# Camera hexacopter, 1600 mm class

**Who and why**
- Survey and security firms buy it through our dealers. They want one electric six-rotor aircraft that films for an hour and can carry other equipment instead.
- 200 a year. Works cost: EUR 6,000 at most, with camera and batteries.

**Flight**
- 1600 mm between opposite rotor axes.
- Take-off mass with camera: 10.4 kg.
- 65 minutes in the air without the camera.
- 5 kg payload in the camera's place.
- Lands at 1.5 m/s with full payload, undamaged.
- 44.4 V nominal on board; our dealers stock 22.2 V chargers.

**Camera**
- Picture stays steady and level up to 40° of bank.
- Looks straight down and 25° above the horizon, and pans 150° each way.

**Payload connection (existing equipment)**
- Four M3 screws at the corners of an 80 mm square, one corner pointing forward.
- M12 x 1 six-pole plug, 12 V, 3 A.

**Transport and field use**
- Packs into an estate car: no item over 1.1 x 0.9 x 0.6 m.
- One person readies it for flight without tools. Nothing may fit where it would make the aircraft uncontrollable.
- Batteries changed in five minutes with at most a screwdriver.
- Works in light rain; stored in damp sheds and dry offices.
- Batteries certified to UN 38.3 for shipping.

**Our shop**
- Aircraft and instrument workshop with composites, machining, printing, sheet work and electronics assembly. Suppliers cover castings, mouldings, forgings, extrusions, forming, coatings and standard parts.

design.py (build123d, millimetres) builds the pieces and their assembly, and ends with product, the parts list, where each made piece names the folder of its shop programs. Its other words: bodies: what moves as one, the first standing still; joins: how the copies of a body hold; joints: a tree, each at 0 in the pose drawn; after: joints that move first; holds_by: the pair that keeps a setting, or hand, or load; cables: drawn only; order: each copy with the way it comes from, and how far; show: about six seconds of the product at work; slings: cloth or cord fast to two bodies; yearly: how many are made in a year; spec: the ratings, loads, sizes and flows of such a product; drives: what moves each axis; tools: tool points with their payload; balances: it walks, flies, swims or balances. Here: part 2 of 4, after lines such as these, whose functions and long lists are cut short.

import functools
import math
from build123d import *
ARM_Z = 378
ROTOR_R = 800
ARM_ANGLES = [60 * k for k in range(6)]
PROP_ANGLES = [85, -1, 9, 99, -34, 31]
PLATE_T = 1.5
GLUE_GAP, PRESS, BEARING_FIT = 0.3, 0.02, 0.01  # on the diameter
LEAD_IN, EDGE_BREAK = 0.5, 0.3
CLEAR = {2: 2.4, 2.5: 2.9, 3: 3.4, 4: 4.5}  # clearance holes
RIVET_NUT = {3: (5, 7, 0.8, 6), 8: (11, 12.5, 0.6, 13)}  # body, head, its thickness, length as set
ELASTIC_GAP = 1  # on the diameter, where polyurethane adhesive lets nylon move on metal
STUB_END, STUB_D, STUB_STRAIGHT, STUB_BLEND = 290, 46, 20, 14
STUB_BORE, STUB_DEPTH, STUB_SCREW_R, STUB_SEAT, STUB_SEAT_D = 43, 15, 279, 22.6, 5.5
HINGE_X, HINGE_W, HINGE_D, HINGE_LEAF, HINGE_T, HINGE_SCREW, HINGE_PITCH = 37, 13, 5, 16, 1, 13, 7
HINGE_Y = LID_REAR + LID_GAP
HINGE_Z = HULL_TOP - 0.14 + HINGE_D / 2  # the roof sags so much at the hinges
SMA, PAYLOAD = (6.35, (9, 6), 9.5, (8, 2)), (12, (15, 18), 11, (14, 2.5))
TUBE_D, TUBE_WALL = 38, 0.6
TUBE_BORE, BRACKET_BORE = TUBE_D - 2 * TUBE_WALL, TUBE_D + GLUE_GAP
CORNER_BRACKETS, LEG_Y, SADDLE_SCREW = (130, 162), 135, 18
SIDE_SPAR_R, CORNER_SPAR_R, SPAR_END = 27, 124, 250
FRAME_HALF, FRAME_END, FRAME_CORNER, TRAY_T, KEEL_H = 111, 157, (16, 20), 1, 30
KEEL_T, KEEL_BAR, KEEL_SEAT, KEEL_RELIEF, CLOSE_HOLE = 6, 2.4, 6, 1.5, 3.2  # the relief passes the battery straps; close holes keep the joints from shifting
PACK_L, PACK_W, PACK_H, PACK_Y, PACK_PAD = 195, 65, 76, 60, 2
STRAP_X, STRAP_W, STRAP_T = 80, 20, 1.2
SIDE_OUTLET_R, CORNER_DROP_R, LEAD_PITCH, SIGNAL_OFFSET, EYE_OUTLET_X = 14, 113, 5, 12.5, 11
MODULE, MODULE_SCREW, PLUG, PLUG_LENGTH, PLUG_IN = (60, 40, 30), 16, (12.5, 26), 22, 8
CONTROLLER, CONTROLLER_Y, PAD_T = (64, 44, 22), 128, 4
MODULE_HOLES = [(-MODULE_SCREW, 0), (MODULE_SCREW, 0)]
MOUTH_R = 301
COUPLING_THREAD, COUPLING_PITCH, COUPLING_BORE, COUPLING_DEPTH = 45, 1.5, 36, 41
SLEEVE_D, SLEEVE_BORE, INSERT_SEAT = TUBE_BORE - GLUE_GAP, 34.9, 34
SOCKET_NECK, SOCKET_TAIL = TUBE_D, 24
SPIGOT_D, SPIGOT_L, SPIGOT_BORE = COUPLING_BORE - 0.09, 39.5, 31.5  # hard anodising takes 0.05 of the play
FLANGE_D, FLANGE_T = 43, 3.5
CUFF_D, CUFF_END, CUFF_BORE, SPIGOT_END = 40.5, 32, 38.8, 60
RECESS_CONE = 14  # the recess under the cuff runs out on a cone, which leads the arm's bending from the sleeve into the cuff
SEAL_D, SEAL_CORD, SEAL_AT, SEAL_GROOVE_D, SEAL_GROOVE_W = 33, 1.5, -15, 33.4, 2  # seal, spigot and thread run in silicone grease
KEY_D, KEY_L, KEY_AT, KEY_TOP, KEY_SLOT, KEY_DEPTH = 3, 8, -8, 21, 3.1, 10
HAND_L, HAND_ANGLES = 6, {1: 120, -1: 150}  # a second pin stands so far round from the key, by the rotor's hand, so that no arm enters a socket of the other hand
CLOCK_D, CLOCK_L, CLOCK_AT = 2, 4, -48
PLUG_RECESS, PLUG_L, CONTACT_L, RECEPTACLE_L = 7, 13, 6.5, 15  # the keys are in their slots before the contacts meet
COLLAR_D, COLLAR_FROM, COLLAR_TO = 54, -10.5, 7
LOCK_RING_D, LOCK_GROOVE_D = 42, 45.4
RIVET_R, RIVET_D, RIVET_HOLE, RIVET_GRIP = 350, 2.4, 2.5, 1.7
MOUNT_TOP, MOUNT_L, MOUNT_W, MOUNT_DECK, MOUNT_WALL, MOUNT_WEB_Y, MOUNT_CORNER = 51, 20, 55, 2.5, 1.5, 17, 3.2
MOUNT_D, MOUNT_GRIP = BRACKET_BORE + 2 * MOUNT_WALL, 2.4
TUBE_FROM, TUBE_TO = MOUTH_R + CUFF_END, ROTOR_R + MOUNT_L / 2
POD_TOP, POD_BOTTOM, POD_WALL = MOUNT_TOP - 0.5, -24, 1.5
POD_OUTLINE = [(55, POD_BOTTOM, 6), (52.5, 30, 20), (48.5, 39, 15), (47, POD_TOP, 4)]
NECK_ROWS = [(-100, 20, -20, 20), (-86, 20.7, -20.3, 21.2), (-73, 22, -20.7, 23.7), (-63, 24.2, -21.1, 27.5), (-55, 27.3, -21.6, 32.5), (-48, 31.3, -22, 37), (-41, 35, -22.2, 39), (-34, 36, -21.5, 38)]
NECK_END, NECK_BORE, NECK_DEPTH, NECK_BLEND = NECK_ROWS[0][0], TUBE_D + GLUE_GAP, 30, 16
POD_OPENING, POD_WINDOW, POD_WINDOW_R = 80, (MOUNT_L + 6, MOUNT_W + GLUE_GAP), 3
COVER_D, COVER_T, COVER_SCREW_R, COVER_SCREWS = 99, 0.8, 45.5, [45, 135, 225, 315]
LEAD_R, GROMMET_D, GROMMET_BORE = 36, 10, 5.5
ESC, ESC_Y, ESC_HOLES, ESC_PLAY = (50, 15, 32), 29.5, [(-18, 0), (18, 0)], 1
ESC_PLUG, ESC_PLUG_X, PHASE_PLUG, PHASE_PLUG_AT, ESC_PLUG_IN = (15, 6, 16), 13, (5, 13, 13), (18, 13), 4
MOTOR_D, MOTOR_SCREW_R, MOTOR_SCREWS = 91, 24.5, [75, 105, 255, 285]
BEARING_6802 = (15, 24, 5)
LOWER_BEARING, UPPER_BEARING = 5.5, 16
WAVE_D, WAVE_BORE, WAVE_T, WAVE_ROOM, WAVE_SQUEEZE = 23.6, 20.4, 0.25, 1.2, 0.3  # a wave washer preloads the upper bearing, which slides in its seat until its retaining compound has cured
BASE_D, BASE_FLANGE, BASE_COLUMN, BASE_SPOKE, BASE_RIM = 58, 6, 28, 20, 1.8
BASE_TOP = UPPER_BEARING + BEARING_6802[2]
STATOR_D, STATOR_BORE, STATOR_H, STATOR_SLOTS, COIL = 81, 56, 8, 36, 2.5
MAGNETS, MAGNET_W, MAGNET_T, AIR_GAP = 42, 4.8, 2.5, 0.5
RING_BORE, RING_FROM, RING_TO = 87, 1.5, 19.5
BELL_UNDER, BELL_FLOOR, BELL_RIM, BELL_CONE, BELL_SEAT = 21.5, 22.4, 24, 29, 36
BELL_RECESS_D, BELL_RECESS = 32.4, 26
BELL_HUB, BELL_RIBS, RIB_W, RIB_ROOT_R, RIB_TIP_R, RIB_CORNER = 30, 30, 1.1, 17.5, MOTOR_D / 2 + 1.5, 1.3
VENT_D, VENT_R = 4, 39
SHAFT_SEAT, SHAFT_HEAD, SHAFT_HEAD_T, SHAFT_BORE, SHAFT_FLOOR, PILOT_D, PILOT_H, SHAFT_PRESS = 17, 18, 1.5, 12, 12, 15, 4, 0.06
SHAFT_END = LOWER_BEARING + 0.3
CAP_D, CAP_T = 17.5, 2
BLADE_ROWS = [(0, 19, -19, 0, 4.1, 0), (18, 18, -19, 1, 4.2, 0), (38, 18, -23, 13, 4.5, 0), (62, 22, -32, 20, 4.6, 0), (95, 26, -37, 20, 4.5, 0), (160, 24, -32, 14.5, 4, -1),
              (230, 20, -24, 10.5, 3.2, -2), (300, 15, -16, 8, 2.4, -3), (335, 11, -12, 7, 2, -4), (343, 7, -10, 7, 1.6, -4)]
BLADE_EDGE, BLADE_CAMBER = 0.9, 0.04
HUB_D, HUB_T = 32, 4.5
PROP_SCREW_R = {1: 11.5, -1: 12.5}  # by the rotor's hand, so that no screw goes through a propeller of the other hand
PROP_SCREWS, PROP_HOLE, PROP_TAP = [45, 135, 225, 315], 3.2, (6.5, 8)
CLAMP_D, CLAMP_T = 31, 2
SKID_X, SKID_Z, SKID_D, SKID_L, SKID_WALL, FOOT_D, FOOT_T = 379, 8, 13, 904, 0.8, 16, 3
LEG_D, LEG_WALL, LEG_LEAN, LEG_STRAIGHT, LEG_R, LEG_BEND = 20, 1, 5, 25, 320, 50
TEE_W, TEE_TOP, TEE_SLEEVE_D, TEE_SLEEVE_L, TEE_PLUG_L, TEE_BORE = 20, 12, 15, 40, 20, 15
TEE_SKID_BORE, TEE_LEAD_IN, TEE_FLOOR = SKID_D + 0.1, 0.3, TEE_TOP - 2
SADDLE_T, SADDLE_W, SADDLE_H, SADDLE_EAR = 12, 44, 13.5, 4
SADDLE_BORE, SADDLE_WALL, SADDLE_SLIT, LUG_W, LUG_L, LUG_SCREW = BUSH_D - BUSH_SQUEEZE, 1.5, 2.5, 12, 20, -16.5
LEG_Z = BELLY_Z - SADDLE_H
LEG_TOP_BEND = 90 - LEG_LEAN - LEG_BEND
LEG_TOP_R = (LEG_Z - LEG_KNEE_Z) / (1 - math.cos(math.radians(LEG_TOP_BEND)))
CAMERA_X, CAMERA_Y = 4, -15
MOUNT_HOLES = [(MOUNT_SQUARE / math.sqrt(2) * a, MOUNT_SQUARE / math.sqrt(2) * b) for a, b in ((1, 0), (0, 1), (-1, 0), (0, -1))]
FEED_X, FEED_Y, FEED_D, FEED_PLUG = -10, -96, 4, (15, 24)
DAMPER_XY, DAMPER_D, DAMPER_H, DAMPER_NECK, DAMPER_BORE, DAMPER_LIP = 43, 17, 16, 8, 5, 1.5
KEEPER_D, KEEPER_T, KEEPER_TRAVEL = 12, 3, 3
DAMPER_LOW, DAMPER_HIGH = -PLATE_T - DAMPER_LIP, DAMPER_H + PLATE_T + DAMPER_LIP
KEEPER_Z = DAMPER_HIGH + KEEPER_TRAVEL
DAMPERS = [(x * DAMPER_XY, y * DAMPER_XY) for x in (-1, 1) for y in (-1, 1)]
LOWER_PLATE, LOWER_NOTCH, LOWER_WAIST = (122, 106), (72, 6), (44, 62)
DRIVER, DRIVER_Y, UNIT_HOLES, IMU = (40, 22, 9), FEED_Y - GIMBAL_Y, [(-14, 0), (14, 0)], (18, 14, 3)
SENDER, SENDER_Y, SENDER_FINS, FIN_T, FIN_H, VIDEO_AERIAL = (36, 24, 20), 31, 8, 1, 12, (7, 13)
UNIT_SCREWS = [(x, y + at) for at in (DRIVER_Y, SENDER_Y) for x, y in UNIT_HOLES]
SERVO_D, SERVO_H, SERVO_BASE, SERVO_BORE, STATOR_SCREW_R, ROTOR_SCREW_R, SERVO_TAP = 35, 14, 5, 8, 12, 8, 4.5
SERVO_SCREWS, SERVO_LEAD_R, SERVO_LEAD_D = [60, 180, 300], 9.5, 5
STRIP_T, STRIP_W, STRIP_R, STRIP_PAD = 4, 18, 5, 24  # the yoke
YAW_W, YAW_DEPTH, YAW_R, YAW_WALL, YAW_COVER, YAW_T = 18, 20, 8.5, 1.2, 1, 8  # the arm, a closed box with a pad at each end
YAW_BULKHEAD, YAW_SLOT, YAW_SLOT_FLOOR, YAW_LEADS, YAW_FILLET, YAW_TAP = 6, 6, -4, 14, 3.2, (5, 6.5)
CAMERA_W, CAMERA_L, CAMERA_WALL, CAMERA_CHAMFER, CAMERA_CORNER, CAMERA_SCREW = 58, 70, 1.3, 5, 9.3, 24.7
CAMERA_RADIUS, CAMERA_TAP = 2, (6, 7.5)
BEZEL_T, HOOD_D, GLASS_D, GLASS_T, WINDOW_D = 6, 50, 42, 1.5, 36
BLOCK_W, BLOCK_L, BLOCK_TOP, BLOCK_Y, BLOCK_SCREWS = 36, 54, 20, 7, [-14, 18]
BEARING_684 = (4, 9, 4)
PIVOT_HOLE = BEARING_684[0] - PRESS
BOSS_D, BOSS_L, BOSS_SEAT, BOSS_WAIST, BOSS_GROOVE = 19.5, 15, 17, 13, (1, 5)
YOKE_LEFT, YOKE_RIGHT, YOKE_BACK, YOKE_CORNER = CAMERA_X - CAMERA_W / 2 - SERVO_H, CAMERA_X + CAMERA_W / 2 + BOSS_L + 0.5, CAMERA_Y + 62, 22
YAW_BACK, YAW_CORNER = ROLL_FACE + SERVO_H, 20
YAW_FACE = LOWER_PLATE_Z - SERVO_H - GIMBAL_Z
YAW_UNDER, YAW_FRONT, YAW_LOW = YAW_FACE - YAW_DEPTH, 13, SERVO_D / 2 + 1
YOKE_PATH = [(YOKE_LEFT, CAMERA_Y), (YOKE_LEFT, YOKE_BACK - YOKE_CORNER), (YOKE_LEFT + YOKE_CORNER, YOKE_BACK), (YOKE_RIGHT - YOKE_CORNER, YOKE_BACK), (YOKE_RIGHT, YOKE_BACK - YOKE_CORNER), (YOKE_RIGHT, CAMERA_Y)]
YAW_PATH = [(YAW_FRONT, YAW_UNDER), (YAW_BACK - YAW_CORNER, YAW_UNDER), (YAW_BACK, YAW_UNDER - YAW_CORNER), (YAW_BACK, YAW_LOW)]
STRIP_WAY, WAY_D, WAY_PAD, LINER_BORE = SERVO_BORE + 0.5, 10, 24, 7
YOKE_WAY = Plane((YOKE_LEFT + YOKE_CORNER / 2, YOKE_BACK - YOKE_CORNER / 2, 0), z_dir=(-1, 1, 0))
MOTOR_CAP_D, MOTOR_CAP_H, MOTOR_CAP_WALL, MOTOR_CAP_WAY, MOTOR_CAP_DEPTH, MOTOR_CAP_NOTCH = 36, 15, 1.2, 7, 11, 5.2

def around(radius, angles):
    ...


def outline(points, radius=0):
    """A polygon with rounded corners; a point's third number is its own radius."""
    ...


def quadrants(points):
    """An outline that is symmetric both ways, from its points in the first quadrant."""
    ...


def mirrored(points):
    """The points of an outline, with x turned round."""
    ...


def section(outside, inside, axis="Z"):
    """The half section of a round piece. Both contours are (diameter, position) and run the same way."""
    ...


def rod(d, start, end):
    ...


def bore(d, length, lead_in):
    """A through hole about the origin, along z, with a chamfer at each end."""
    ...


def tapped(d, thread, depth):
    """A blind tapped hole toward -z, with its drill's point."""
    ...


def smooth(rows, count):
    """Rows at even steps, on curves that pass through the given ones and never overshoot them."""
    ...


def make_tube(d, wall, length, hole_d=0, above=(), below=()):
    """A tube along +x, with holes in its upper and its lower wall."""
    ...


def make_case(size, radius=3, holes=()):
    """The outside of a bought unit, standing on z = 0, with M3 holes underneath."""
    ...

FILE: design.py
def make_power_module():
    """Puts the packs in series through two QS8 anti-spark sockets, and measures the current."""
    with BuildPart() as module:
        add(make_case(MODULE, holes=MODULE_HOLES))
        with Locations([(s * MODULE[0] / 2, 0, MODULE[2] / 2) for s in (-1, 1)]):
            Box(2 * PLUG_IN, *PLUG, mode=Mode.SUBTRACT)
    return module.part


def make_battery_plug():
    with BuildPart() as plug:
        with BuildSketch(Plane.YZ):
            RectangleRounded(*(size + 2 * PRESS for size in PLUG), 2)  # QS8
        extrude(amount=PLUG_LENGTH)
    return plug.part


def make_battery_pad():
    with BuildPart() as pad:
        with BuildSketch():
            RectangleRounded(PACK_L, PACK_W - 3, 3)
        extrude(amount=PACK_PAD)
    return pad.part


def make_battery_strap():
    high = TRAY_T + PACK_PAD + PACK_H
    with BuildPart() as strap:
        with BuildSketch(Plane.YZ):
            with Locations((0, high / 2)):
                RectangleRounded(PACK_W + 2 * STRAP_T, high + 2 * STRAP_T, 1.5)
                RectangleRounded(PACK_W, high, 0.3, mode=Mode.SUBTRACT)
        extrude(amount=STRAP_W / 2, both=True)
    return strap.part


def make_controller_pad():
    with BuildPart() as pad:
        with BuildSketch():
            RectangleRounded(*CONTROLLER[:2], 3)
            RectangleRounded(CONTROLLER[0] - 20, CONTROLLER[1] - 20, 3, mode=Mode.SUBTRACT)
        extrude(amount=PAD_T)
    return pad.part


# ---- Arm coupling. Contours are (diameter, position); the pieces lie along x with the socket's mouth at 0.

LAND_D, LAND_FROM, LAND_TO = STUB_BORE - ELASTIC_GAP, STUB_END - MOUTH_R, STUB_END - STUB_DEPTH - MOUTH_R
SOCKET_STEP = SPAR_END - MOUTH_R
SOCKET_END = SOCKET_STEP - SOCKET_TAIL
RECESS_END = CUFF_END - 2
RECESS = (FLANGE_T + 0.5, RECESS_END - RECESS_CONE)
PLUG_FACE, PLUG_BACK = PLUG_RECESS - SPIGOT_L, KEY_AT + 2
SOCKET_OUT = [(COUPLING_THREAD - 2, 0), (COUPLING_THREAD, -1), (COUPLING_THREAD, LAND_FROM), (LAND_D, LAND_FROM), (LAND_D, LAND_TO + 0.5), (SOCKET_NECK, LAND_TO - 1), (SOCKET_NECK, SOCKET_STEP),
              (SLEEVE_D, SOCKET_STEP), (SLEEVE_D, SOCKET_END + 0.5), (SLEEVE_D - 1, SOCKET_END)]
SOCKET_IN = [(COUPLING_BORE + 1.2, 0), (COUPLING_BORE, -1.5), (COUPLING_BORE, -COUPLING_DEPTH), (INSERT_SEAT, -COUPLING_DEPTH), (INSERT_SEAT, SOCKET_STEP + 1), (SLEEVE_BORE, SOCKET_STEP), (SLEEVE_BORE, SOCKET_END)]
SPIGOT_OUT = [(SPIGOT_D - 0.8, -SPIGOT_L), (SPIGOT_D, 1 - SPIGOT_L), (SPIGOT_D, 0), (FLANGE_D, 0), (FLANGE_D, FLANGE_T - 0.3), (FLANGE_D - 0.6, FLANGE_T), (CUFF_D, FLANGE_T), (CUFF_D, CUFF_END - 0.6), (CUFF_D - 1.2, CUFF_END),
              (SLEEVE_D, CUFF_END), (SLEEVE_D, SPIGOT_END - 0.5), (SLEEVE_D - 1, SPIGOT_END)]
SPIGOT_IN = [(INSERT_SEAT, -SPIGOT_L), (INSERT_SEAT, PLUG_FACE + PLUG_L), (SPIGOT_BORE, PLUG_FACE + PLUG_L), (SPIGOT_BORE, 0), (SLEEVE_BORE, RECESS[0]), (CUFF_BORE, RECESS[0]), (CUFF_BORE, RECESS[1]), (SLEEVE_BORE, RECESS_END), (SLEEVE_BORE, SPIGOT_END)]
COLLAR_OUT = [(COLLAR_D - 1.6, COLLAR_FROM), (COLLAR_D, COLLAR_FROM + 0.8), (COLLAR_D, COLLAR_TO - 3.5), (COLLAR_D - 5, COLLAR_TO - 2.5), (COLLAR_D - 7, COLLAR_TO)]
COLLAR_IN = [(COUPLING_THREAD + 1, COLLAR_FROM), (COUPLING_THREAD, COLLAR_FROM + 0.5), (COUPLING_THREAD, FLANGE_T - 4.15), (LOCK_GROOVE_D, FLANGE_T - 4.15), (LOCK_GROOVE_D, FLANGE_T), (CUFF_D + 0.3, FLANGE_T), (CUFF_D + 0.3, COLLAR_TO)]
CONTACTS = [((0, -LEAD_PITCH), 4), ((0, LEAD_PITCH), 4), ((10, -2), 1.5), ((10, 2), 1.5)]


def arm_socket(hand):
    """Bedded in elastic adhesive in the bored stub, whose side wall gives as the nylon swells."""
    with BuildPart() as socket:
        revolve(section(SOCKET_OUT, SOCKET_IN, "X"), Axis.X)
        with Locations(Rot(X=0), Rot(X=HAND_ANGLES[hand])):
            Box(2 * KEY_DEPTH, KEY_SLOT, COUPLING_THREAD, align=(Align.CENTER, Align.CENTER, Align.MIN), mode=Mode.SUBTRACT)
        for x, d in ((STUB_SCREW_R - MOUTH_R, 2.5), (CLOCK_AT, CLOCK_D - PRESS)):
            with Locations((x, 0)):
                add(rod(d, 0, STUB_D), mode=Mode.SUBTRACT)
    return socket.part


def arm_spigot(hand):
    groove = [SEAL_AT - SEAL_GROOVE_W / 2, SEAL_AT + SEAL_GROOVE_W / 2]
    with BuildPart() as spigot:
        revolve(section(SPIGOT_OUT, SPIGOT_IN, "X"), Axis.X)
        revolve(section([(FLANGE_D, x) for x in groove], [(SEAL_GROOVE_D, x) for x in groove], "X"), Axis.X, mode=Mode.SUBTRACT)
        for x, angle, d in ((KEY_AT, 0, KEY_D - PRESS), (KEY_AT, HAND_ANGLES[hand], KEY_D - PRESS), (RIVET_R - MOUTH_R, 0, RIVET_HOLE)):
            with Locations(Pos(X=x) * Rot(X=angle)):
                add(rod(d, 0, FLANGE_D), mode=Mode.SUBTRACT)
    return spigot.part


def make_arm_socket_ccw():
    return arm_socket(1)


def make_arm_socket_cw():
    return arm_socket(-1)


def make_arm_spigot_ccw():
    return arm_spigot(1)


def make_arm_spigot_cw():
    return arm_spigot(-1)


def make_collar_nut():
    """Knurled, and tightened by hand: it draws the spigot's flange against the socket's mouth. A rubber ring in its thread relief grips the flange and keeps it from shaking loose."""
    with BuildPart() as collar:
        revolve(section(COLLAR_OUT, COLLAR_IN, "X"), Axis.X)
    return collar.part


def make_arm_connector(plug):
    """A blind-mate insert with two power and two signal contacts, placed as in the coupling. A pin in its keyway clocks it; the plug lies back in the spigot, which centres the receptacle's nose."""
    d, face = INSERT_SEAT - 0.2, PLUG_FACE - 0.2
    if plug:
        contour = [(d, PLUG_FACE), (d, PLUG_FACE + PLUG_L), (SPIGOT_BORE - 1.5, PLUG_FACE + PLUG_L), (SPIGOT_BORE - 1.5, PLUG_BACK)]
        at, pin, floor, way = KEY_AT, KEY_D, KEY_TOP - KEY_L, 1
    else:
        contour = [(d, -SPIGOT_L - RECEPTACLE_L), (d, -COUPLING_DEPTH), (COUPLING_BORE - 0.3, -COUPLING_DEPTH), (COUPLING_BORE - 0.3, -SPIGOT_L - 0.2), (d - 0.1, -SPIGOT_L - 0.2), (d - 0.1, face - 1), (d - 2, face)]
        at, pin, floor, way = CLOCK_AT, CLOCK_D, SOCKET_NECK / 2 - CLOCK_L, -1
    with BuildPart() as insert:
        revolve(section(contour, [(0, contour[0][1]), (0, contour[-1][1])], "X"), Axis.X)
        with BuildSketch(Plane.XY.offset(floor - 0.3)):
            SlotCenterPoint((at + way * 5, 0), (at - way * 0.5, 0), pin + 0.1)
        extrude(amount=d, mode=Mode.SUBTRACT)
        with BuildSketch(Plane.YZ.offset(PLUG_FACE)):
            for (z, y), size in CONTACTS:
                with Locations((y, z)):
                    Circle(size / 2 + (0 if plug else 0.02))
        extrude(amount=-CONTACT_L if plug else -CONTACT_L - 1, mode=Mode.ADD if plug else Mode.SUBTRACT)
    return insert.part


def make_arm_tube():
    """Its two rivet holes are drilled in one jig: they set the motor's axis upright to the key."""
    return make_tube(TUBE_D, TUBE_WALL, TUBE_TO - TUBE_FROM, RIVET_HOLE, [RIVET_R - TUBE_FROM], [ROTOR_R - TUBE_FROM])


# ---- Motor mount and pod, about the motor's axis

def mount_plan():
    """A ring round the arm tube, two webs, and the deck on which the motor stands."""
    under = MOUNT_TOP - MOUNT_DECK
    with BuildSketch(mode=Mode.PRIVATE) as plan:
        Circle(MOUNT_D / 2)
        with Locations((0, under)):
            Rectangle(MOUNT_W, MOUNT_DECK, align=(Align.CENTER, Align.MIN))
            with GridLocations(2 * MOUNT_WEB_Y, 0, 2, 1):
                Rectangle(MOUNT_WALL, under, align=(Align.CENTER, Align.MAX))
        fillet([v for v in plan.vertices() if abs(abs(v.X) - MOUNT_WEB_Y) < MOUNT_WALL], MOUNT_CORNER)
        Circle(BRACKET_BORE / 2, mode=Mode.SUBTRACT)
    return plan.sketch


def make_motor_mount():
    """Bonded and riveted to the arm tube, so that the motor's loads pass through metal only."""
    plan = Plane.YZ * mount_plan()
    with BuildPart() as mount:
        extrude(plan, MOUNT_L / 2, both=True)
        chamfer([e for e in mount.edges().group_by(Axis.X)[0] if e.is_closed], LEAD_IN)
        add(rod(RIVET_HOLE, -MOUNT_D, 0), mode=Mode.SUBTRACT)
        with Locations([(x, y, MOUNT_TOP) for x, y in around(MOTOR_SCREW_R, MOTOR_SCREWS)]):
            Hole(CLEAR[3] / 2, MOUNT_DECK + 1)
    return mount.part


@functools.cache
def pod_form(inset=0):
    """The closed form of the pod with its neck, or the room inside it."""
    contour = outline([(-10, POD_BOTTOM, 0), *POD_OUTLINE, (-10, POD_TOP, 0)])
    rings = []
    for k, (x, *sizes) in enumerate(NECK_ROWS):
        a, b = NECK_ROWS[max(k - 1, 0)], NECK_ROWS[min(k + 1, len(NECK_ROWS) - 1)]
        half, low, top = (v - math.copysign(inset, v) * math.hypot(1, (b[i] - a[i]) / (b[0] - a[0])) for i, v in enumerate(sizes, 1))
        rings.append(Wire(Edge.make_ellipse((top - low) / 2, half, Plane((x + inset * (k == 0), 0, (top + low) / 2), (0, 0, -1), (1, 0, 0)))))
    with BuildPart(mode=Mode.PRIVATE) as pod:
        with BuildSketch(Plane.XZ):
            add(contour)
            if inset:
                offset(amount=-inset)
            split(bisect_by=Plane.YZ)
        revolve(axis=Axis.Z)
        add(Solid.make_loft(rings))
        neck = pod.faces().filter_by(GeomType.BSPLINE)[0]
        fillet([e for e in neck.edges() if e.bounding_box().min.X > NECK_END / 2 - 10], NECK_BLEND + inset)
    return pod.part


def pod_window():
    """The mount's deck stands through it and locates it sideways. Elastic adhesive fills the gaps before and behind the deck, so that the roof can move along the arm as the nylon swells."""
    with BuildSketch(mode=Mode.PRIVATE) as plan:
        RectangleRounded(*POD_WINDOW, POD_WINDOW_R)
    return plan.sketch


def pod_opening():
    """The mount comes in through it, and the speed controller through its lobe."""
    with BuildSketch(mode=Mode.PRIVATE) as plan:
        Circle(POD_OPENING / 2)
        with Locations((0, ESC_Y)):
            RectangleRounded(*(size + 2 * ESC_PLAY for size in ESC[:2]), 3.5)
    return plan.sketch


def make_pod():
    skin, room, window, opening = pod_form(), pod_form(POD_WALL), Pos(Z=POD_TOP) * pod_window(), pod_opening()
    with BuildPart() as pod:
        add(skin)
        add(room, mode=Mode.SUBTRACT)
        extrude(window, POD_WALL + 1, both=True, mode=Mode.SUBTRACT)
        with Locations((LEAD_R, 0, POD_TOP)):
            Hole(GROMMET_D / 2, POD_WALL + 1)
        with BuildSketch(Plane.XY.offset(POD_BOTTOM)):
            add(opening)
            with Locations(around(COVER_SCREW_R, COVER_SCREWS)):
                Circle(RIVET_NUT[3][0] / 2)
        extrude(amount=POD_WALL + 1, mode=Mode.SUBTRACT)
        with BuildSketch(Plane.YZ.offset(NECK_END)):
            Circle(NECK_BORE / 2)
        extrude(amount=NECK_DEPTH, mode=Mode.SUBTRACT)
    return pod.part


def make_pod_cover():
    """Closes the pod and cools the speed controller, which stands on it; its slots vent and drain the pod."""
    with BuildPart() as cover:
        with BuildSketch():
            Circle(COVER_D / 2)
            with Locations(*around(COVER_SCREW_R, COVER_SCREWS), *((x, ESC_Y + y) for x, y in ESC_HOLES)):
                Circle(CLEAR[3] / 2, mode=Mode.SUBTRACT)
            with Locations((0, -5)):
                with GridLocations(0, 7, 1, 7):
                    SlotOverall(56, 4, mode=Mode.SUBTRACT)
        extrude(amount=COVER_T)
    return cover.part


# Mouths of the speed controller's two sockets, on its top and on its inner face
ESC_SOCKETS = [Pos(ESC_PLUG_X, 0, ESC[2]), Pos(PHASE_PLUG_AT[0], -ESC[1] / 2, PHASE_PLUG_AT[1]) * Rot(X=90)]


def make_controller_plug(size, grip=PRESS):
    """Placed as in its socket, whose mouth is at z = 0. A cut corner keys it."""
    x, y = size[0] / 2 + grip, size[1] / 2 + grip
    plan = Pos(Z=-ESC_PLUG_IN) * outline([(-x, -y), (x, -y), (x, y - 2), (x - 2, y), (-x, y)], 0.5)
    with BuildPart() as plug:
        extrude(plan, size[2])
    return plug.part


def make_speed_controller():
    case, sockets = make_case(ESC, 2.5, ESC_HOLES), [at * make_controller_plug(size, 0) for at, size in zip(ESC_SOCKETS, (ESC_PLUG, PHASE_PLUG))]
    with BuildPart() as controller:
        add(case)
        add(sockets, mode=Mode.SUBTRACT)
    return controller.part


# ---- Motor

BASE_SEAT, BASE_SEAT_TOP = STATOR_BORE - 0.05, BASE_FLANGE + STATOR_H
BASE_OUT = [(BASE_COLUMN - 0.6, BASE_TOP), (BASE_COLUMN, BASE_TOP - 0.3), (BASE_COLUMN, BASE_SEAT_TOP), (BASE_SEAT - 1, BASE_SEAT_TOP), (BASE_SEAT, BASE_SEAT_TOP - 0.5), (BASE_SEAT, BASE_FLANGE), (BASE_D, BASE_FLANGE), (BASE_D, 0)]
BEARING_SEAT, BEARING_SHOULDER, LOWER_SHOULDER = BEARING_6802[1] - BEARING_FIT, BEARING_6802[1] - 2, LOWER_BEARING + BEARING_6802[2]
SLIDING_SEAT, WAVE_SEAT = BEARING_6802[1] + 0.02, UPPER_BEARING - WAVE_ROOM
BASE_IN = [(SLIDING_SEAT + 0.6, BASE_TOP), (SLIDING_SEAT, BASE_TOP - 0.3), (SLIDING_SEAT, WAVE_SEAT), (BEARING_SHOULDER, WAVE_SEAT), (BEARING_SHOULDER, LOWER_SHOULDER), (BEARING_SEAT, LOWER_SHOULDER), (BEARING_SEAT, 0.5), (BEARING_SEAT + 1, 0)]
BELL_SPIGOT, BELL_LIP = RING_BORE - 0.05, RING_TO - 2.5
BELL_OUT = [(BELL_HUB - 0.6, BELL_SEAT), (BELL_HUB, BELL_SEAT - 0.3), (BELL_HUB, BELL_CONE), (MOTOR_D - 1.6, BELL_RIM), (MOTOR_D, BELL_RIM - 0.8), (MOTOR_D, RING_TO), (BELL_SPIGOT, RING_TO), (BELL_SPIGOT, BELL_LIP + 0.3), (BELL_SPIGOT - 0.6, BELL_LIP)]
BELL_IN = [(SHAFT_HEAD + 0.2, BELL_SEAT), (SHAFT_HEAD + 0.2, BELL_SEAT - SHAFT_HEAD_T), (SHAFT_SEAT, BELL_SEAT - SHAFT_HEAD_T), (SHAFT_SEAT, BELL_RECESS), (BELL_RECESS_D, BELL_RECESS), (BELL_RECESS_D, BELL_UNDER),
           (RING_BORE - 2.4, BELL_UNDER), (RING_BORE - 2.4, BELL_LIP)]
SHAFT_TOP = BELL_SEAT + PILOT_H
SHAFT_OUT = [(BEARING_6802[0] - 0.6, SHAFT_END), (BEARING_6802[0], SHAFT_END + 0.5), (BEARING_6802[0], BASE_TOP), (SHAFT_SEAT - 0.3, BASE_TOP), (SHAFT_SEAT + SHAFT_PRESS, BELL_UNDER), (SHAFT_SEAT + SHAFT_PRESS, BELL_SEAT - SHAFT_HEAD_T),
             (SHAFT_HEAD, BELL_SEAT - SHAFT_HEAD_T), (SHAFT_HEAD, BELL_SEAT - 0.1), (PILOT_D - 0.05, BELL_SEAT - 0.1), (PILOT_D - 0.05, SHAFT_TOP - 0.5), (PILOT_D - 1.05, SHAFT_TOP)]
CAP_OUT = [(CAP_D, LOWER_BEARING), (CAP_D, LOWER_BEARING - CAP_T + 0.5), (CAP_D - 1, LOWER_BEARING - CAP_T)]


def base_bays():
    """The ring between the bearing column and the stator's seat, and the two windows through it."""
    with BuildSketch(mode=Mode.PRIVATE) as ring:
        Circle(BASE_SEAT / 2 - BASE_RIM)
        Circle(BASE_COLUMN / 2, mode=Mode.SUBTRACT)
    with BuildSketch(mode=Mode.PRIVATE) as windows:
        add(ring.sketch)
        Rectangle(BASE_SPOKE, BASE_D, mode=Mode.SUBTRACT)
        fillet([v for v in windows.vertices() if abs(v.Y) > 1], 3.5)
    return ring.sketch, windows.sketch


def make_motor_base():
    ring, windows = base_bays()
    with BuildPart() as base:
        revolve(section(BASE_OUT, BASE_IN), Axis.Z)
        extrude(Pos(Z=BASE_FLANGE) * ring, BASE_TOP, mode=Mode.SUBTRACT)
        extrude(windows, BASE_TOP, mode=Mode.SUBTRACT)
        with Locations(around(MOTOR_SCREW_R, MOTOR_SCREWS)):
            Hole(1.5)
    return base.part


def make_wave_washer():
    """Three waves, drawn a little into the bearing that they press on."""
    rise, angles = WAVE_ROOM + WAVE_SQUEEZE - WAVE_T, range(0, 360, 10)
    rims = [Edge.make_spline([Vector(x, y, rise * math.sin(math.radians(1.5 * a)) ** 2) for a, (x, y) in zip(angles, around(d / 2, angles))], periodic=True) for d in (WAVE_BORE, WAVE_D)]
    with BuildPart() as washer:
        add(Solid.extrude(Face.make_surface_from_curves(*rims), (0, 0, WAVE_T)))
    return washer.part


def bell_pocket():
    """The room between two ribs, which run out to the rim."""
    half = math.pi / BELL_RIBS
    apex = RIB_W / 2 / math.sin(half)
    wedge = [(RIB_ROOT_R, (RIB_ROOT_R - apex) * math.tan(half)), (RIB_TIP_R, (RIB_TIP_R - apex) * math.tan(half))]
    return outline([(x, -y) for x, y in wedge] + wedge[::-1], RIB_CORNER)


def motor_bell(hand):
    """Its ribs draw air through the windings and out by the vents. With shaft and magnet ring it is balanced to 3 g mm, by putty inside its skirt."""
    pocket = bell_pocket()
    with BuildPart() as bell:
        revolve(section(BELL_OUT, BELL_IN), Axis.Z)
        with BuildSketch(Plane.XY.offset(BELL_FLOOR)):
            with PolarLocations(0, BELL_RIBS):
                add(pocket)
        extrude(amount=BELL_SEAT, mode=Mode.SUBTRACT)
        with PolarLocations(VENT_R, BELL_RIBS):
            Hole(VENT_D / 2)
        with Locations([(x, y, BELL_SEAT) for x, y in around(PROP_SCREW_R[hand], PROP_SCREWS)]):
            add(tapped(3, *PROP_TAP), mode=Mode.SUBTRACT)
    return bell.part


def make_motor_bell_ccw():
    return motor_bell(1)


def make_motor_bell_cw():
    return motor_bell(-1)


def make_motor_shaft():
    with BuildPart() as shaft:
        revolve(section(SHAFT_OUT, [(4, SHAFT_END), (4, SHAFT_FLOOR), (SHAFT_BORE, SHAFT_FLOOR + 0.3 * (SHAFT_BORE - 4)), (SHAFT_BORE, SHAFT_TOP)]), Axis.Z)
    return shaft.part


def make_shaft_cap():
    with BuildPart() as cap:
        revolve(section(CAP_OUT, [(CLEAR[4], CAP_OUT[0][1]), (CLEAR[4], CAP_OUT[-1][1])]), Axis.Z)
    return cap.part


SPACER_OUT = [(CAP_D, UPPER_BEARING), (CAP_D, LOWER_SHOULDER)]
SPACER_BORE = BEARING_6802[0] + 0.1


def make_bearing_spacer():
    with BuildPart() as spacer:
        revolve(section(SPACER_OUT, [(SPACER_BORE, z) for _, z in SPACER_OUT]), Axis.Z)
    return spacer.part

def make_stator():
    """Laminations with a coil on each tooth."""
    yoke, tip = STATOR_BORE / 2 + 2.5, STATOR_D / 2 - 1.2
    with BuildPart() as stator:
        with BuildSketch(Plane.XY.offset(BASE_FLANGE)):
            Circle(STATOR_D / 2)
            Circle(tip, mode=Mode.SUBTRACT)
            with PolarLocations(tip, STATOR_SLOTS, 180 / STATOR_SLOTS):
                Rectangle(4, 1.6, mode=Mode.SUBTRACT)
            with PolarLocations((yoke + tip) / 2, STATOR_SLOTS):
                Rectangle(tip - yoke + 1, 2.2)
            Circle(yoke)
            Circle(STATOR_BORE / 2, mode=Mode.SUBTRACT)
        extrude(amount=STATOR_H)
        with Locations((0, 0, BASE_FLANGE + STATOR_H / 2)):
            with PolarLocations((yoke + tip) / 2, STATOR_SLOTS):
                Box(tip - yoke - 1, 4.8, STATOR_H + 2 * COIL)
    return stator.part


def make_magnet_ring():
    with BuildPart() as ring:
        revolve(section([(MOTOR_D - 1, RING_FROM), (MOTOR_D, RING_FROM + 0.5), (MOTOR_D, RING_TO)], [(RING_BORE, RING_FROM), (RING_BORE, RING_TO)]), Axis.Z)
        with BuildSketch(Plane.XY.offset(BASE_FLANGE)):
            with PolarLocations(STATOR_D / 2 + AIR_GAP + MAGNET_T / 2 + 0.1, MAGNETS):
                Rectangle(MAGNET_T + 0.2, MAGNET_W)
        extrude(amount=STATOR_H)
    return ring.part


# ---- Propeller

def blade_sections(hand):
    """From tip to tip: for each section the points of its camber line, each with the half thickness there."""
    sections = []
    for r, lead, trail, angle, thick, rise in smooth(BLADE_ROWS, 18):
        foil, points = min(r / 60, 1), []
        for k in range(9):
            s = (1 - math.cos(math.pi * k / 8)) / 2
            y, arch = lead + (trail - lead) * s, 4 * s * (1 - s)
            z = rise + y * math.tan(math.radians(angle)) + foil * BLADE_CAMBER * (lead - trail) * arch
            full = foil * 2.6 * math.sqrt(s) * (1 - s) + (1 - foil) * math.sqrt(arch)
            points.append((Vector(r, hand * y, z), (BLADE_EDGE + (thick - BLADE_EDGE) * full) / 2))
        sections.append(points)
    return [[(Vector(-p.X, -p.Y, p.Z), half) for p, half in points[::-1]] for points in sections[:0:-1]] + sections


def make_propeller(hand):
    """hand: 1 turns anticlockwise seen from above, -1 clockwise."""
    wires = []
    for points in blade_sections(hand):
        top, under = ([p + Vector(0, 0, side * half) for p, half in points] for side in (1, -1))
        steps = list(range(len(points)))
        wires.append(Wire([Edge.make_spline(top, parameters=steps), Edge.make_line(top[-1], under[-1]), Edge.make_spline(under[::-1], parameters=steps), Edge.make_line(under[0], top[0])]))
    with BuildPart() as propeller:
        add(Solid.make_loft(wires))
        revolve(section([(HUB_D - 0.3, -HUB_T / 2), (HUB_D, 0), (HUB_D - 0.3, HUB_T / 2)], [(0, -HUB_T / 2), (0, HUB_T / 2)]), Axis.Z)
        Hole(PILOT_D / 2)
        with Locations(around(PROP_SCREW_R[hand], PROP_SCREWS)):
            Hole(PROP_HOLE / 2)
    return propeller.part


def make_propeller_ccw():
    return make_propeller(1)


def make_propeller_cw():
    return make_propeller(-1)


def clamp_plate(hand):
    with BuildPart() as plate:
        with BuildSketch():
            Circle(CLAMP_D / 2)
            with Locations(around(PROP_SCREW_R[hand], PROP_SCREWS)):
                Circle(CLEAR[3] / 2, mode=Mode.SUBTRACT)
        extrude(amount=CLAMP_T)
    return plate.part


def make_clamp_plate_ccw():
    return clamp_plate(1)


def make_clamp_plate_cw():
    return clamp_plate(-1)


# ---- Landing gear

TEE_PLACE = Pos(SKID_X, 0, SKID_Z) * Rot(Y=-LEG_LEAN)
TEE_PLUG_D = LEG_D - 2 * LEG_WALL - GLUE_GAP
LEG_BENDS = [(LEG_R, LEG_BEND), (LEG_TOP_R, LEG_TOP_BEND)]
SKID_HOLES, SKID_HOLE_D = [SKID_L / 2 - LEG_Y, SKID_L / 2 + LEG_Y], 3.2


def bow_path():
    with BuildLine(Plane.XZ, mode=Mode.PRIVATE) as path:
        start = (TEE_PLACE * Pos(Z=TEE_TOP)).position
        run = PolarLine((start.X, start.Z), LEG_STRAIGHT, 90 + LEG_LEAN)
        for radius, angle in LEG_BENDS:
            run = JernArc(run @ 1, run % 1, radius, angle)
        run = Line(run @ 1, (-(run @ 1).X, LEG_Z))
        for radius, angle in LEG_BENDS[::-1]:
            run = JernArc(run @ 1, run % 1, radius, angle)
        Line(run @ 1, (-start.X, start.Z))
    return path.wire()


def make_leg_bow():
    """A left and a right leg in one tube, which carries their bending across under the belly. The two bows spring back from a landing at 1.5 m/s with the full payload"""
    path = bow_path()
    with BuildPart() as bow:
        with BuildSketch(Plane(TEE_PLACE * Pos(Z=TEE_TOP))):
            Circle(LEG_D / 2)
            Circle(LEG_D / 2 - LEG_WALL, mode=Mode.SUBTRACT)
        sweep(path=path)
    return bow.part


def make_skid():
    return make_tube(SKID_D, SKID_WALL, SKID_L, SKID_HOLE_D, SKID_HOLES, SKID_HOLES)


def tee_block(top=TEE_TOP):
    low = -TEE_SLEEVE_D / 2
    return outline([(-TEE_W / 2, low, 6.5), (TEE_W / 2, low, 6.5), (TEE_W / 2, top, 0), (-TEE_W / 2, top, 0)])


def make_skid_tee():
    """The skid passes along y; the leg is bonded over the plug on top."""
    block = Plane.XZ * tee_block()
    with BuildPart() as tee:
        extrude(block, TEE_W / 2, both=True)
        Cylinder(TEE_SLEEVE_D / 2 - 0.1, TEE_SLEEVE_L, rotation=(90, 0, 0))
        add(rod(TEE_PLUG_D, TEE_TOP, TEE_TOP + TEE_PLUG_L))
        chamfer(tee.edges().sort_by(Axis.Z)[-1], LEAD_IN)
        add(rod(TEE_BORE, TEE_FLOOR, TEE_TOP + TEE_PLUG_L), mode=Mode.SUBTRACT)
        add(bore(TEE_SKID_BORE, TEE_SLEEVE_L, TEE_LEAD_IN), rotation=(90, 0, 0), mode=Mode.SUBTRACT)
        with Locations(Rot(Y=90)):
            add([rod(CLEAR[3], -TEE_W, 0), rod(3, 0, TEE_W)], mode=Mode.SUBTRACT)
    return tee.part


def make_skid_foot():
    with BuildPart() as foot:
        revolve(section([(SKID_D - 2 * SKID_WALL + 0.2, -10), (SKID_D - 2 * SKID_WALL + 0.2, 0), (FOOT_D, 0), (FOOT_D, FOOT_T - 1), (FOOT_D - 3, FOOT_T)], [(0, -10), (0, FOOT_T)]), Axis.Z)
    return foot.part


def saddle_plan():
    half, under, shoulder = SADDLE_BORE / 2 + SADDLE_WALL, SADDLE_H - SADDLE_EAR, -5.5
    side = [(SADDLE_W / 2, SADDLE_H), (SADDLE_W / 2, under), (half, under), (half, shoulder), (LUG_W / 2, shoulder - half + LUG_W / 2), (LUG_W / 2, -LUG_L)]
    return outline(side + [(-y, z) for y, z in side[::-1]], 1.5)


def make_leg_saddle():
    """A slit clamp about x. Its rubber bush lets the bow flex without bending the keel. It stays on the bow when the gear is taken off."""
    plan = Plane.YZ * saddle_plan()
    with BuildPart() as saddle:
        extrude(plan, SADDLE_T / 2, both=True)
        add(bore(SADDLE_BORE, SADDLE_T, LEAD_IN), rotation=(0, 90, 0), mode=Mode.SUBTRACT)
        Box(SADDLE_T, SADDLE_SLIT, LUG_L, align=(Align.CENTER, Align.CENTER, Align.MAX), mode=Mode.SUBTRACT)
        with GridLocations(0, 2 * SADDLE_SCREW, 1, 2):
            Hole(CLOSE_HOLE / 2)
        with Locations(Pos(Z=LUG_SCREW) * Rot(X=90)):
            add([rod(CLEAR[3], 0, LUG_W / 2), rod(3, -LUG_W / 2, 0)], mode=Mode.SUBTRACT)
    return saddle.part


# ---- Gimbal

def make_upper_damper_plate():
    with BuildPart() as plate:
        with BuildSketch():
            Circle(MOUNT_HOLES[0][0] + 6)
            with Locations(DAMPERS):
                Circle(9)
            fillet(vertices(), 5)
            Circle(MOUNT_HOLES[0][0] - 8, mode=Mode.SUBTRACT)
            with Locations(DAMPERS):
                Circle(DAMPER_NECK / 2, mode=Mode.SUBTRACT)
            with Locations(MOUNT_HOLES):
                Circle(CLEAR[3] / 2, mode=Mode.SUBTRACT)
        extrude(amount=PLATE_T)
    return plate.part


def make_lower_damper_plate():
    """Its notches let a driver through to the four screws that hold the gimbal on; the yaw arm is turned aside for the rear one. It is the video transmitter's heat spreader too."""
    (x, y), (notch, depth), (waist, gap) = (size / 2 for size in LOWER_PLATE), LOWER_NOTCH, LOWER_WAIST
    side = [(waist / 2, gap / 2, 10), (x, gap / 2), (x, y), (notch / 2, y, 3), (notch / 2 - depth, y - depth, 3)]
    half = [(a, -b, *r) for a, b, *r in side[::-1]] + side
    plan = outline(half + mirrored(half), 8)
    with BuildPart() as plate:
        with BuildSketch():
            add(plan)
            Circle(STRIP_WAY / 2, mode=Mode.SUBTRACT)
            with Locations((0, SENDER_Y)):
                Circle(VIDEO_AERIAL[0] / 2 + 1, mode=Mode.SUBTRACT)
            with Locations(UNIT_SCREWS):
                Circle(CLEAR[3] / 2, mode=Mode.SUBTRACT)
            with Locations(DAMPERS):
                Circle(DAMPER_NECK / 2, mode=Mode.SUBTRACT)
            with Locations(around(STATOR_SCREW_R, SERVO_SCREWS)):
                Circle(CLEAR[2.5] / 2, mode=Mode.SUBTRACT)
            with Locations((SERVO_LEAD_R, 0)):
                Circle(SERVO_LEAD_D / 2, mode=Mode.SUBTRACT)
        extrude(amount=PLATE_T)
    return plate.part


def make_damper_ball():
    """Stands on the lower plate's top face."""
    lip = DAMPER_NECK + 3
    with BuildPart() as ball:
        with Locations((0, 0, DAMPER_H / 2)):
            Sphere(DAMPER_D / 2)
        revolve(section([(lip, DAMPER_LOW), (lip, -PLATE_T), (DAMPER_NECK, -PLATE_T), (DAMPER_NECK, 0), (lip, 0), (lip, DAMPER_H), (DAMPER_NECK, DAMPER_H), (DAMPER_NECK, DAMPER_H + PLATE_T),
                         (lip, DAMPER_H + PLATE_T), (lip, DAMPER_HIGH)], [(0, DAMPER_LOW), (0, DAMPER_HIGH)]), Axis.Z)
        add(rod(DAMPER_BORE, DAMPER_LOW, DAMPER_HIGH), mode=Mode.SUBTRACT)
    return ball.part


def make_safety_pin():
    """Placed as the ball is. It sticks in the ball's lower neck and passes the upper one loose; its head and its nut are wider than the plates' holes, so they stop the stretch and hold the gimbal if a ball tears."""
    head, neck, seat = DAMPER_LOW - 1.5, DAMPER_BORE + 0.2, DAMPER_BORE - 0.4
    return make_bush([(3, -11), (4, head), (KEEPER_D, head), (KEEPER_D, DAMPER_LOW), (neck, DAMPER_LOW), (neck, 0), (3, 1.5), (3, KEEPER_Z - 2), (seat, KEEPER_Z - 1), (seat, KEEPER_Z), (3, KEEPER_Z), (3, KEEPER_Z + KEEPER_T + 1)])


def make_video_transmitter():
    case, pitch = make_case(SENDER, 1, [*UNIT_HOLES, (0, 0)]), (SENDER[0] - FIN_T) / (SENDER_FINS - 1)
    with BuildPart() as transmitter:
        add(case)
        with Locations((0, 0, SENDER[2])):
            with GridLocations(pitch, 0, SENDER_FINS - 1, 1):
                Box(pitch - FIN_T, SENDER[1], 2 * FIN_H, mode=Mode.SUBTRACT)
    return transmitter.part


def make_gimbal_stator():
    """Its mounting face is z = 0."""
    with BuildPart() as stator:
        revolve(section([(SERVO_D, 0), (SERVO_D, SERVO_BASE), (24, SERVO_BASE), (24, SERVO_H - 5.1)], [(SERVO_BORE, 0), (SERVO_BORE, SERVO_H - 5.1)]), Axis.Z)
        with Locations(around(STATOR_SCREW_R, SERVO_SCREWS)):
            Hole(1.25, SERVO_TAP)
    return stator.part


def make_gimbal_rotor():
    with BuildPart() as rotor:
        revolve(section([(SERVO_D, SERVO_BASE + 0.3), (SERVO_D, SERVO_H - 1), (SERVO_D - 2, SERVO_H)], [(24.1, SERVO_BASE + 0.3), (24.1, SERVO_H - 5), (STRIP_WAY, SERVO_H - 5), (STRIP_WAY, SERVO_H)]), Axis.Z)
        with Locations([(x, y, SERVO_H) for x, y in around(ROTOR_SCREW_R, SERVO_SCREWS)]):
            Hole(1.25, SERVO_TAP)
    return rotor.part


def strip_section(path, thickness, radius, end_radius=0):
    """A bent strip or a box seen from its side: path is its inner face, and it turns to the right."""
    normals = [Vector(a[1] - b[1], b[0] - a[0]).normalized() for a, b in zip(path, path[1:])]
    outer = [Vector(p) + (a + b) * thickness / (1 + a.dot(b)) for p, a, b in zip(path, [normals[0], *normals], [*normals, normals[-1]])]
    bent = [0, *[1] * (len(path) - 2), 0]
    return outline([(*p, k * radius or end_radius) for p, k in zip(path, bent)] + [(p.X, p.Y, k * (radius + thickness) or end_radius) for p, k in zip(outer[::-1], bent)])


def motor_pad(d, screw_r):
    """The round end of a strip, with the cable way and the screw holes of a motor: its outline and its holes."""
    with BuildSketch(mode=Mode.PRIVATE) as holes:
        Circle(STRIP_WAY / 2)
        with Locations(around(screw_r, SERVO_SCREWS)):
            Circle(CLEAR[2.5] / 2)
        if screw_r == STATOR_SCREW_R:
            with Locations((SERVO_LEAD_R, 0)):
                Circle(SERVO_LEAD_D / 2)
    return Sketch(Face(Wire.make_circle(d / 2)).wrapped), holes.sketch


# Mounting faces of the three motors, about the gimbal's centre: z runs from the stator to the rotor, x toward the cable.
YAW_MOTOR = Plane((0, 0, YAW_FACE + SERVO_H), (1, 0, 0), (0, 0, -1))
ROLL_MOTOR = Plane((0, YAW_BACK, 0), (0, 0, 1), (0, -1, 0))
PITCH_MOTOR = Plane((YOKE_LEFT, CAMERA_Y, 0), (0, 1, 0), (1, 0, 0))
PIVOT = Plane((YOKE_RIGHT, CAMERA_Y, 0), (0, 1, 0), (1, 0, 0))
CAMERA_SIDE = Plane.YZ.offset(-CAMERA_W / 2)  # about the camera's middle


YAW_LEFT, YAW_RIGHT = -YAW_W / 2, YAW_W / 2 - YAW_COVER
YAW_SCREWS = [(YAW_FRONT + YAW_BULKHEAD / 2, YAW_FACE - YAW_T / 2), (YAW_BACK + YAW_T / 2, YAW_LOW + YAW_BULKHEAD / 2)]
YAW_SLOTS = [(YAW_SCREWS[0][0], YAW_FACE - YAW_LEADS, 0), (YAW_BACK + YAW_LEADS, YAW_SCREWS[1][1], 90)]
# Each pad's outer face, with y toward the box; its diameter, and how far away the box begins
YAW_PADS = [(Plane((0, 0, YAW_FACE), (1, 0, 0), (0, 0, 1)), STRIP_PAD, YAW_FRONT), (Plane((0, YAW_BACK, 0), (1, 0, 0), (0, -1, 0)), SERVO_D, YAW_LOW)]


def yaw_pocket(inset=0):
    """The channel from its side, or the outline that lies so far inside it."""
    wall, end = YAW_WALL + inset, YAW_BULKHEAD + inset
    slant = wall * math.tan(math.radians(22.5))
    moves = [(end, wall), (slant, wall), (wall, slant), (wall, end)]
    return strip_section([(y + a, z + b) for (y, z), (a, b) in zip(YAW_PATH, moves)], YAW_DEPTH - 2 * wall, YAW_R + wall, YAW_FILLET + 1 - inset)


def yaw_pad(d, reach):
    with BuildSketch(mode=Mode.PRIVATE) as plan:
        Circle(d / 2)
        with Locations((YAW_LEFT, 0)):
            Rectangle(YAW_RIGHT - YAW_LEFT, reach, align=Align.MIN)
        fillet([v for v in plan.vertices() if 1 < v.Y < d / 2], YAW_FILLET)
    return plan.sketch


def make_yaw_arm():
    """A channel that its cover closes, so that it is stiff in torsion too. The leads run inside, through a slot in each bulkhead."""
    side, pocket = Plane.YZ.offset(YAW_LEFT) * strip_section(YAW_PATH, YAW_DEPTH, YAW_R), Plane.YZ.offset(YAW_LEFT + YAW_WALL) * yaw_pocket()
    pads = [plane * yaw_pad(d, reach) for plane, d, reach in YAW_PADS]
    holes = [YAW_MOTOR.offset(SERVO_H) * motor_pad(STRIP_PAD, ROTOR_SCREW_R)[1], ROLL_MOTOR.offset(-YAW_T) * motor_pad(SERVO_D, STATOR_SCREW_R)[1]]
    with BuildPart() as arm:
        extrude(side, YAW_RIGHT - YAW_LEFT, dir=(1, 0, 0))
        for pad, (plane, *_) in zip(pads, YAW_PADS):
            extrude(pad, YAW_T, dir=-plane.z_dir)
        fillet(arm.edges().filter_by(Axis.X).sort_by_distance((0, YAW_FRONT, YAW_FACE - YAW_T))[0], YAW_FILLET)
        extrude(pocket, YAW_W, dir=(1, 0, 0), mode=Mode.SUBTRACT)
        with BuildSketch(Plane.YZ.offset(YAW_SLOT_FLOOR)):
            for y, z, angle in YAW_SLOTS:
                with Locations((y, z)):
                    Rectangle(YAW_BULKHEAD + 2 * YAW_FILLET, YAW_SLOT, rotation=angle)
        extrude(amount=YAW_W, mode=Mode.SUBTRACT)
        for pattern in holes:
            extrude(pattern, YAW_T, mode=Mode.SUBTRACT)
        with Locations([Pos(YAW_RIGHT, y, z) * Rot(Y=90) for y, z in YAW_SCREWS]):
            add(tapped(2, *YAW_TAP), mode=Mode.SUBTRACT)
    return arm.part


def make_yaw_arm_cover():
    plan = strip_section(YAW_PATH, YAW_DEPTH, YAW_R)
    with BuildPart() as cover:
        extrude(plan, YAW_COVER, dir=(0, 0, 1))
        with Locations(YAW_SCREWS):
            Hole(CLEAR[2] / 2)
    return cover.part


def make_roll_yoke():
    strip = strip_section(YOKE_PATH, STRIP_T, STRIP_R)
    pads = [(ROLL_MOTOR.offset(SERVO_H), motor_pad(STRIP_PAD, ROTOR_SCREW_R)), (PITCH_MOTOR.offset(-STRIP_T), motor_pad(SERVO_D, STATOR_SCREW_R))]
    with BuildPart() as yoke:
        extrude(strip, STRIP_W / 2, both=True)
        for plane, (pad, holes) in pads:
            extrude(plane * pad, STRIP_T)
            extrude(plane * holes, STRIP_T, mode=Mode.SUBTRACT)
        with Locations(PIVOT):
            add(rod(BOSS_D, 0, STRIP_T))
            Hole(PIVOT_HOLE / 2, 2 * STRIP_T)
        with Locations(YOKE_WAY):
            add(rod(WAY_PAD, 0, STRIP_T))
            Hole(WAY_D / 2, 2 * STRIP_T)
    return yoke.part


def make_motor_cap():
    """A light cup over a motor's screws and over the cables where they turn into its hollow shaft. Notches in its foot find the screws' heads."""
    inner, top, foot = MOTOR_CAP_D - 2 * MOTOR_CAP_WALL, MOTOR_CAP_H - MOTOR_CAP_WALL, 2 * STATOR_SCREW_R
    with BuildPart() as cap:
        revolve(section([(0, MOTOR_CAP_H), (MOTOR_CAP_D - 2, MOTOR_CAP_H), (MOTOR_CAP_D, MOTOR_CAP_H - 1), (MOTOR_CAP_D, 0)],
                        [(0, top), (inner - 1, top), (inner, top - 0.5), (inner, MOTOR_CAP_WALL), (foot, MOTOR_CAP_WALL), (foot, 0)]), Axis.Z)
        with BuildSketch():
            SlotCenterPoint((MOTOR_CAP_D / 2, 0), (0, 0), MOTOR_CAP_WAY)
            with Locations(around(STATOR_SCREW_R, SERVO_SCREWS)):
                Circle(MOTOR_CAP_NOTCH / 2)
        extrude(amount=MOTOR_CAP_DEPTH, mode=Mode.SUBTRACT)
    return cap.part


def octagon(width, corner):
    return quadrants([(width / 2, width / 2 - corner), (width / 2 - corner, width / 2)])


CAMERA_OUTSIDE, CAMERA_INSIDE = octagon(CAMERA_W, CAMERA_CHAMFER), octagon(CAMERA_W - 2 * CAMERA_WALL, CAMERA_CORNER)
CAMERA_SCREWS = [(a * CAMERA_SCREW, b * CAMERA_SCREW) for a in (-1, 1) for b in (-1, 1)]


def make_camera_housing():
    """A length of hollow profile along y."""
    profile = Plane.XZ * (outline(CAMERA_OUTSIDE, CAMERA_RADIUS) - outline(CAMERA_INSIDE, CAMERA_RADIUS))
    wall = CAMERA_SIDE * motor_pad(SERVO_D, ROTOR_SCREW_R)[1]
    with BuildPart() as housing:
        extrude(profile, CAMERA_L / 2, both=True)
        extrude(wall, CAMERA_WALL, mode=Mode.SUBTRACT)
        with Locations(Plane.YZ.offset(CAMERA_W / 2)):
            Hole(BOSS_SEAT / 2, 2 * CAMERA_WALL)
        with Locations([(0, y, -CAMERA_W / 2) for y in BLOCK_SCREWS]):
            Hole(CLEAR[2.5] / 2, 2 * CAMERA_WALL)
        with Locations([Rot(X=a) * Pos(Z=CAMERA_L / 2) for a in (-90, 90)]):
            with Locations(CAMERA_SCREWS):
                add(tapped(2.5, *CAMERA_TAP), mode=Mode.SUBTRACT)
    return housing.part


def make_camera_back():
    plan = outline(CAMERA_OUTSIDE, CAMERA_RADIUS)
    with BuildPart() as back:
        extrude(plan, PLATE_T)
        with Locations(CAMERA_SCREWS):
            Hole(CLEAR[2.5] / 2)
    return back.part


GLASS_SEAT = BEZEL_T - 3 - GLASS_T
BEZEL_STEPS = [*((HOOD_D - 2.6 * k, BEZEL_T - 1 - k) for k in range(3)), (GLASS_D + 0.2, GLASS_SEAT), (WINDOW_D, 0)]
LENS_STEPS = [30, 24, 18]


def make_camera_bezel():
    plan = outline(CAMERA_OUTSIDE, CAMERA_RADIUS)
    with BuildPart() as bezel:
        extrude(plan, BEZEL_T)
        for d, floor in BEZEL_STEPS:
            add(rod(d, floor, BEZEL_T), mode=Mode.SUBTRACT)
        with Locations([(x, y, BEZEL_T) for x, y in CAMERA_SCREWS]):
            Hole(CLEAR[2.5] / 2)
    return bezel.part


def make_camera_block():
    """A zoom module that stands on the housing's floor and looks along -y."""
    floor = CAMERA_WALL - CAMERA_W / 2
    with BuildPart() as block:
        with Locations((0, BLOCK_Y, floor)):
            Box(BLOCK_W, BLOCK_L, BLOCK_TOP - floor, align=(Align.CENTER, Align.CENTER, Align.MIN))
        with Locations(Plane.XZ):
            add(rod(WINDOW_D - 2, 0, CAMERA_L / 2 - 1))
            add([rod(d, CAMERA_L / 2 - 2 - k, CAMERA_L / 2) for k, d in enumerate(LENS_STEPS)], mode=Mode.SUBTRACT)
        with Locations([(0, y, floor) for y in BLOCK_SCREWS]):
            Hole(1.25, 5)
    return block.part


BOSS_OUT = [(BOSS_D - 1, BOSS_L), (BOSS_D, BOSS_L - 0.5), (BOSS_D, 0), (BOSS_SEAT - 0.05, 0), (BOSS_SEAT - 0.05, -2.6), (BOSS_SEAT - 0.85, -3)]
BOSS_IN = [(BEARING_684[1] + 0.6, BOSS_L), (BEARING_684[1] - BEARING_FIT, BOSS_L - 0.3), (BEARING_684[1] - BEARING_FIT, BOSS_L - 0.5 - BEARING_684[2]), (BEARING_684[1] - 1.2, BOSS_L - 0.5 - BEARING_684[2]), (BEARING_684[1] - 1.2, -3)]


def make_pivot_boss():
    with BuildPart() as boss:
        revolve(section(BOSS_OUT, BOSS_IN), Axis.Z)
        revolve(section([(BOSS_D, z) for z in BOSS_GROOVE], [(BOSS_WAIST, z) for z in BOSS_GROOVE]), Axis.Z, mode=Mode.SUBTRACT)
    return boss.part


# ---- Standard parts

def make_screw(d, length, button=True):
    """ISO 7380 button head or ISO 4762 cap screw."""
    across, high, key = ({2.5: (4.7, 1.4, 1.5), 3: (5.7, 1.65, 2), 4: (7.6, 2.2, 2.5)} if button else {2: (3.8, 2, 1.5), 3: (5.5, 3, 2.5)})[d]
    head = [(across, 0.15 * high), (0.9 * across, 0.4 * high), (0.5 * across, high)] if button else [(across, 0.9 * high), (0.9 * across, high)]
    with BuildPart() as screw:
        revolve(section([(0.77 * d, -length), (d, 0.12 * d - length), (d, 0), (across, 0), *head], [(0, -length), (0, high)]), Axis.Z)
        with BuildSketch(Plane.XY.offset(high)):
            RegularPolygon(key / 2, 6, major_radius=False)
        extrude(amount=-0.55 * high, mode=Mode.SUBTRACT)
    return screw.part


def make_hexagon(d, flats, length):
    """A standoff or the body of a nut, tapped through."""
    with BuildPart() as nut:
        with BuildSketch():
            RegularPolygon(flats / 2, 6, major_radius=False)
            Circle(d / 2, mode=Mode.SUBTRACT)
        extrude(amount=length)
    return nut.part


def make_bush(contour, hole=0):
    with BuildPart() as bush:
        revolve(section(contour, [(hole, contour[0][1]), (hole, contour[-1][1])]), Axis.Z)
    return bush.part


def make_rivet(d, grip):
    head = [(d, 0), (1.75 * d, 0), (1.4 * d, 0.35 * d), (0.5 * d, 0.6 * d)]
    return make_bush([(size, -grip - at) for size, at in head[::-1]] + head)


def make_rivet_nut(d, wall):
    """As set from outside, in a wall that lies under z = 0."""
    body, head, thick, length = RIVET_NUT[d]
    return make_bush([(body, -length), (body, -wall - 1), (body + 1.6, -wall - 1), (body + 1.6, -wall), (body, -wall), (body, 0), (head, 0), (head, thick)], d)


def make_panel_socket(d, body, barrel, nut):
    """A socket whose body stands on z = 0 and whose threaded barrel points down through the wall, and its nut."""
    return make_bush([(d, -barrel), (d, 0), (body[0], 0), body]), make_hexagon(d, *nut)


def make_payload_plug():
    """A right-angle plug, with its mouth at z = 0 and its outlet toward +x."""
    d, length = FEED_PLUG
    with BuildPart() as plug:
        add(rod(d, -length, 0))
        with BuildSketch(Plane.YZ):
            with Locations((0, FEED_D + 1 - length)):
                Circle(FEED_D)
        extrude(amount=-FEED_X)
        Hole(PAYLOAD[0] / 2, PAYLOAD[2] - 3)
    return plug.part


def make_bearing_ring(size, inner):
    inside, outside, width = size
    track = inside + 0.32 * (outside - inside)
    return make_bush([(track, 0), (track, width)], inside) if inner else make_bush([(outside - 0.6, 0), (outside, 0.3), (outside, width - 0.3), (outside - 0.6, width)], track + 0.02)


def make_dowel(d, length):
    return make_bush([(0.8 * d, 0), (d, 0.1 * d), (d, length - 0.1 * d), (0.8 * d, length)])


def make_grommet(wall, hole):
    """In a wall that lies under z = 0. It grips its cables."""
    return make_bush([(GROMMET_D + 2, -wall - 1.2), (GROMMET_D + 2, -wall), (GROMMET_D, -wall), (GROMMET_D, 0), (GROMMET_D + 1.6, 0), (GROMMET_D + 1, 1)], hole)


def make_o_ring(seat):
    with BuildPart() as ring:
        Torus((seat + SEAL_CORD) / 2, SEAL_CORD / 2)
    return ring.part


# ---- Places

FLIP, ALONG_X = Rot(X=180), Rot(Y=90)
BODY = Pos(Z=ARM_Z)
ROTOR_TURNS = [1, -1] * 3
ARMS = [BODY * Rot(Z=a) for a in ARM_ANGLES]
COUPLINGS = [arm * Pos(X=MOUTH_R) for arm in ARMS]
PODS = [arm * Pos(X=ROTOR_R) for arm in ARMS]
MOTORS = [pod * Pos(Z=MOUNT_TOP) for pod in PODS]
ROTORS = [motor * Rot(Z=blade - arm) for motor, arm, blade in zip(MOTORS, ARM_ANGLES, PROP_ANGLES)]
HINGES = [BODY * Pos(s * HINGE_X, HINGE_Y, HINGE_Z) for s in (-1, 1)]
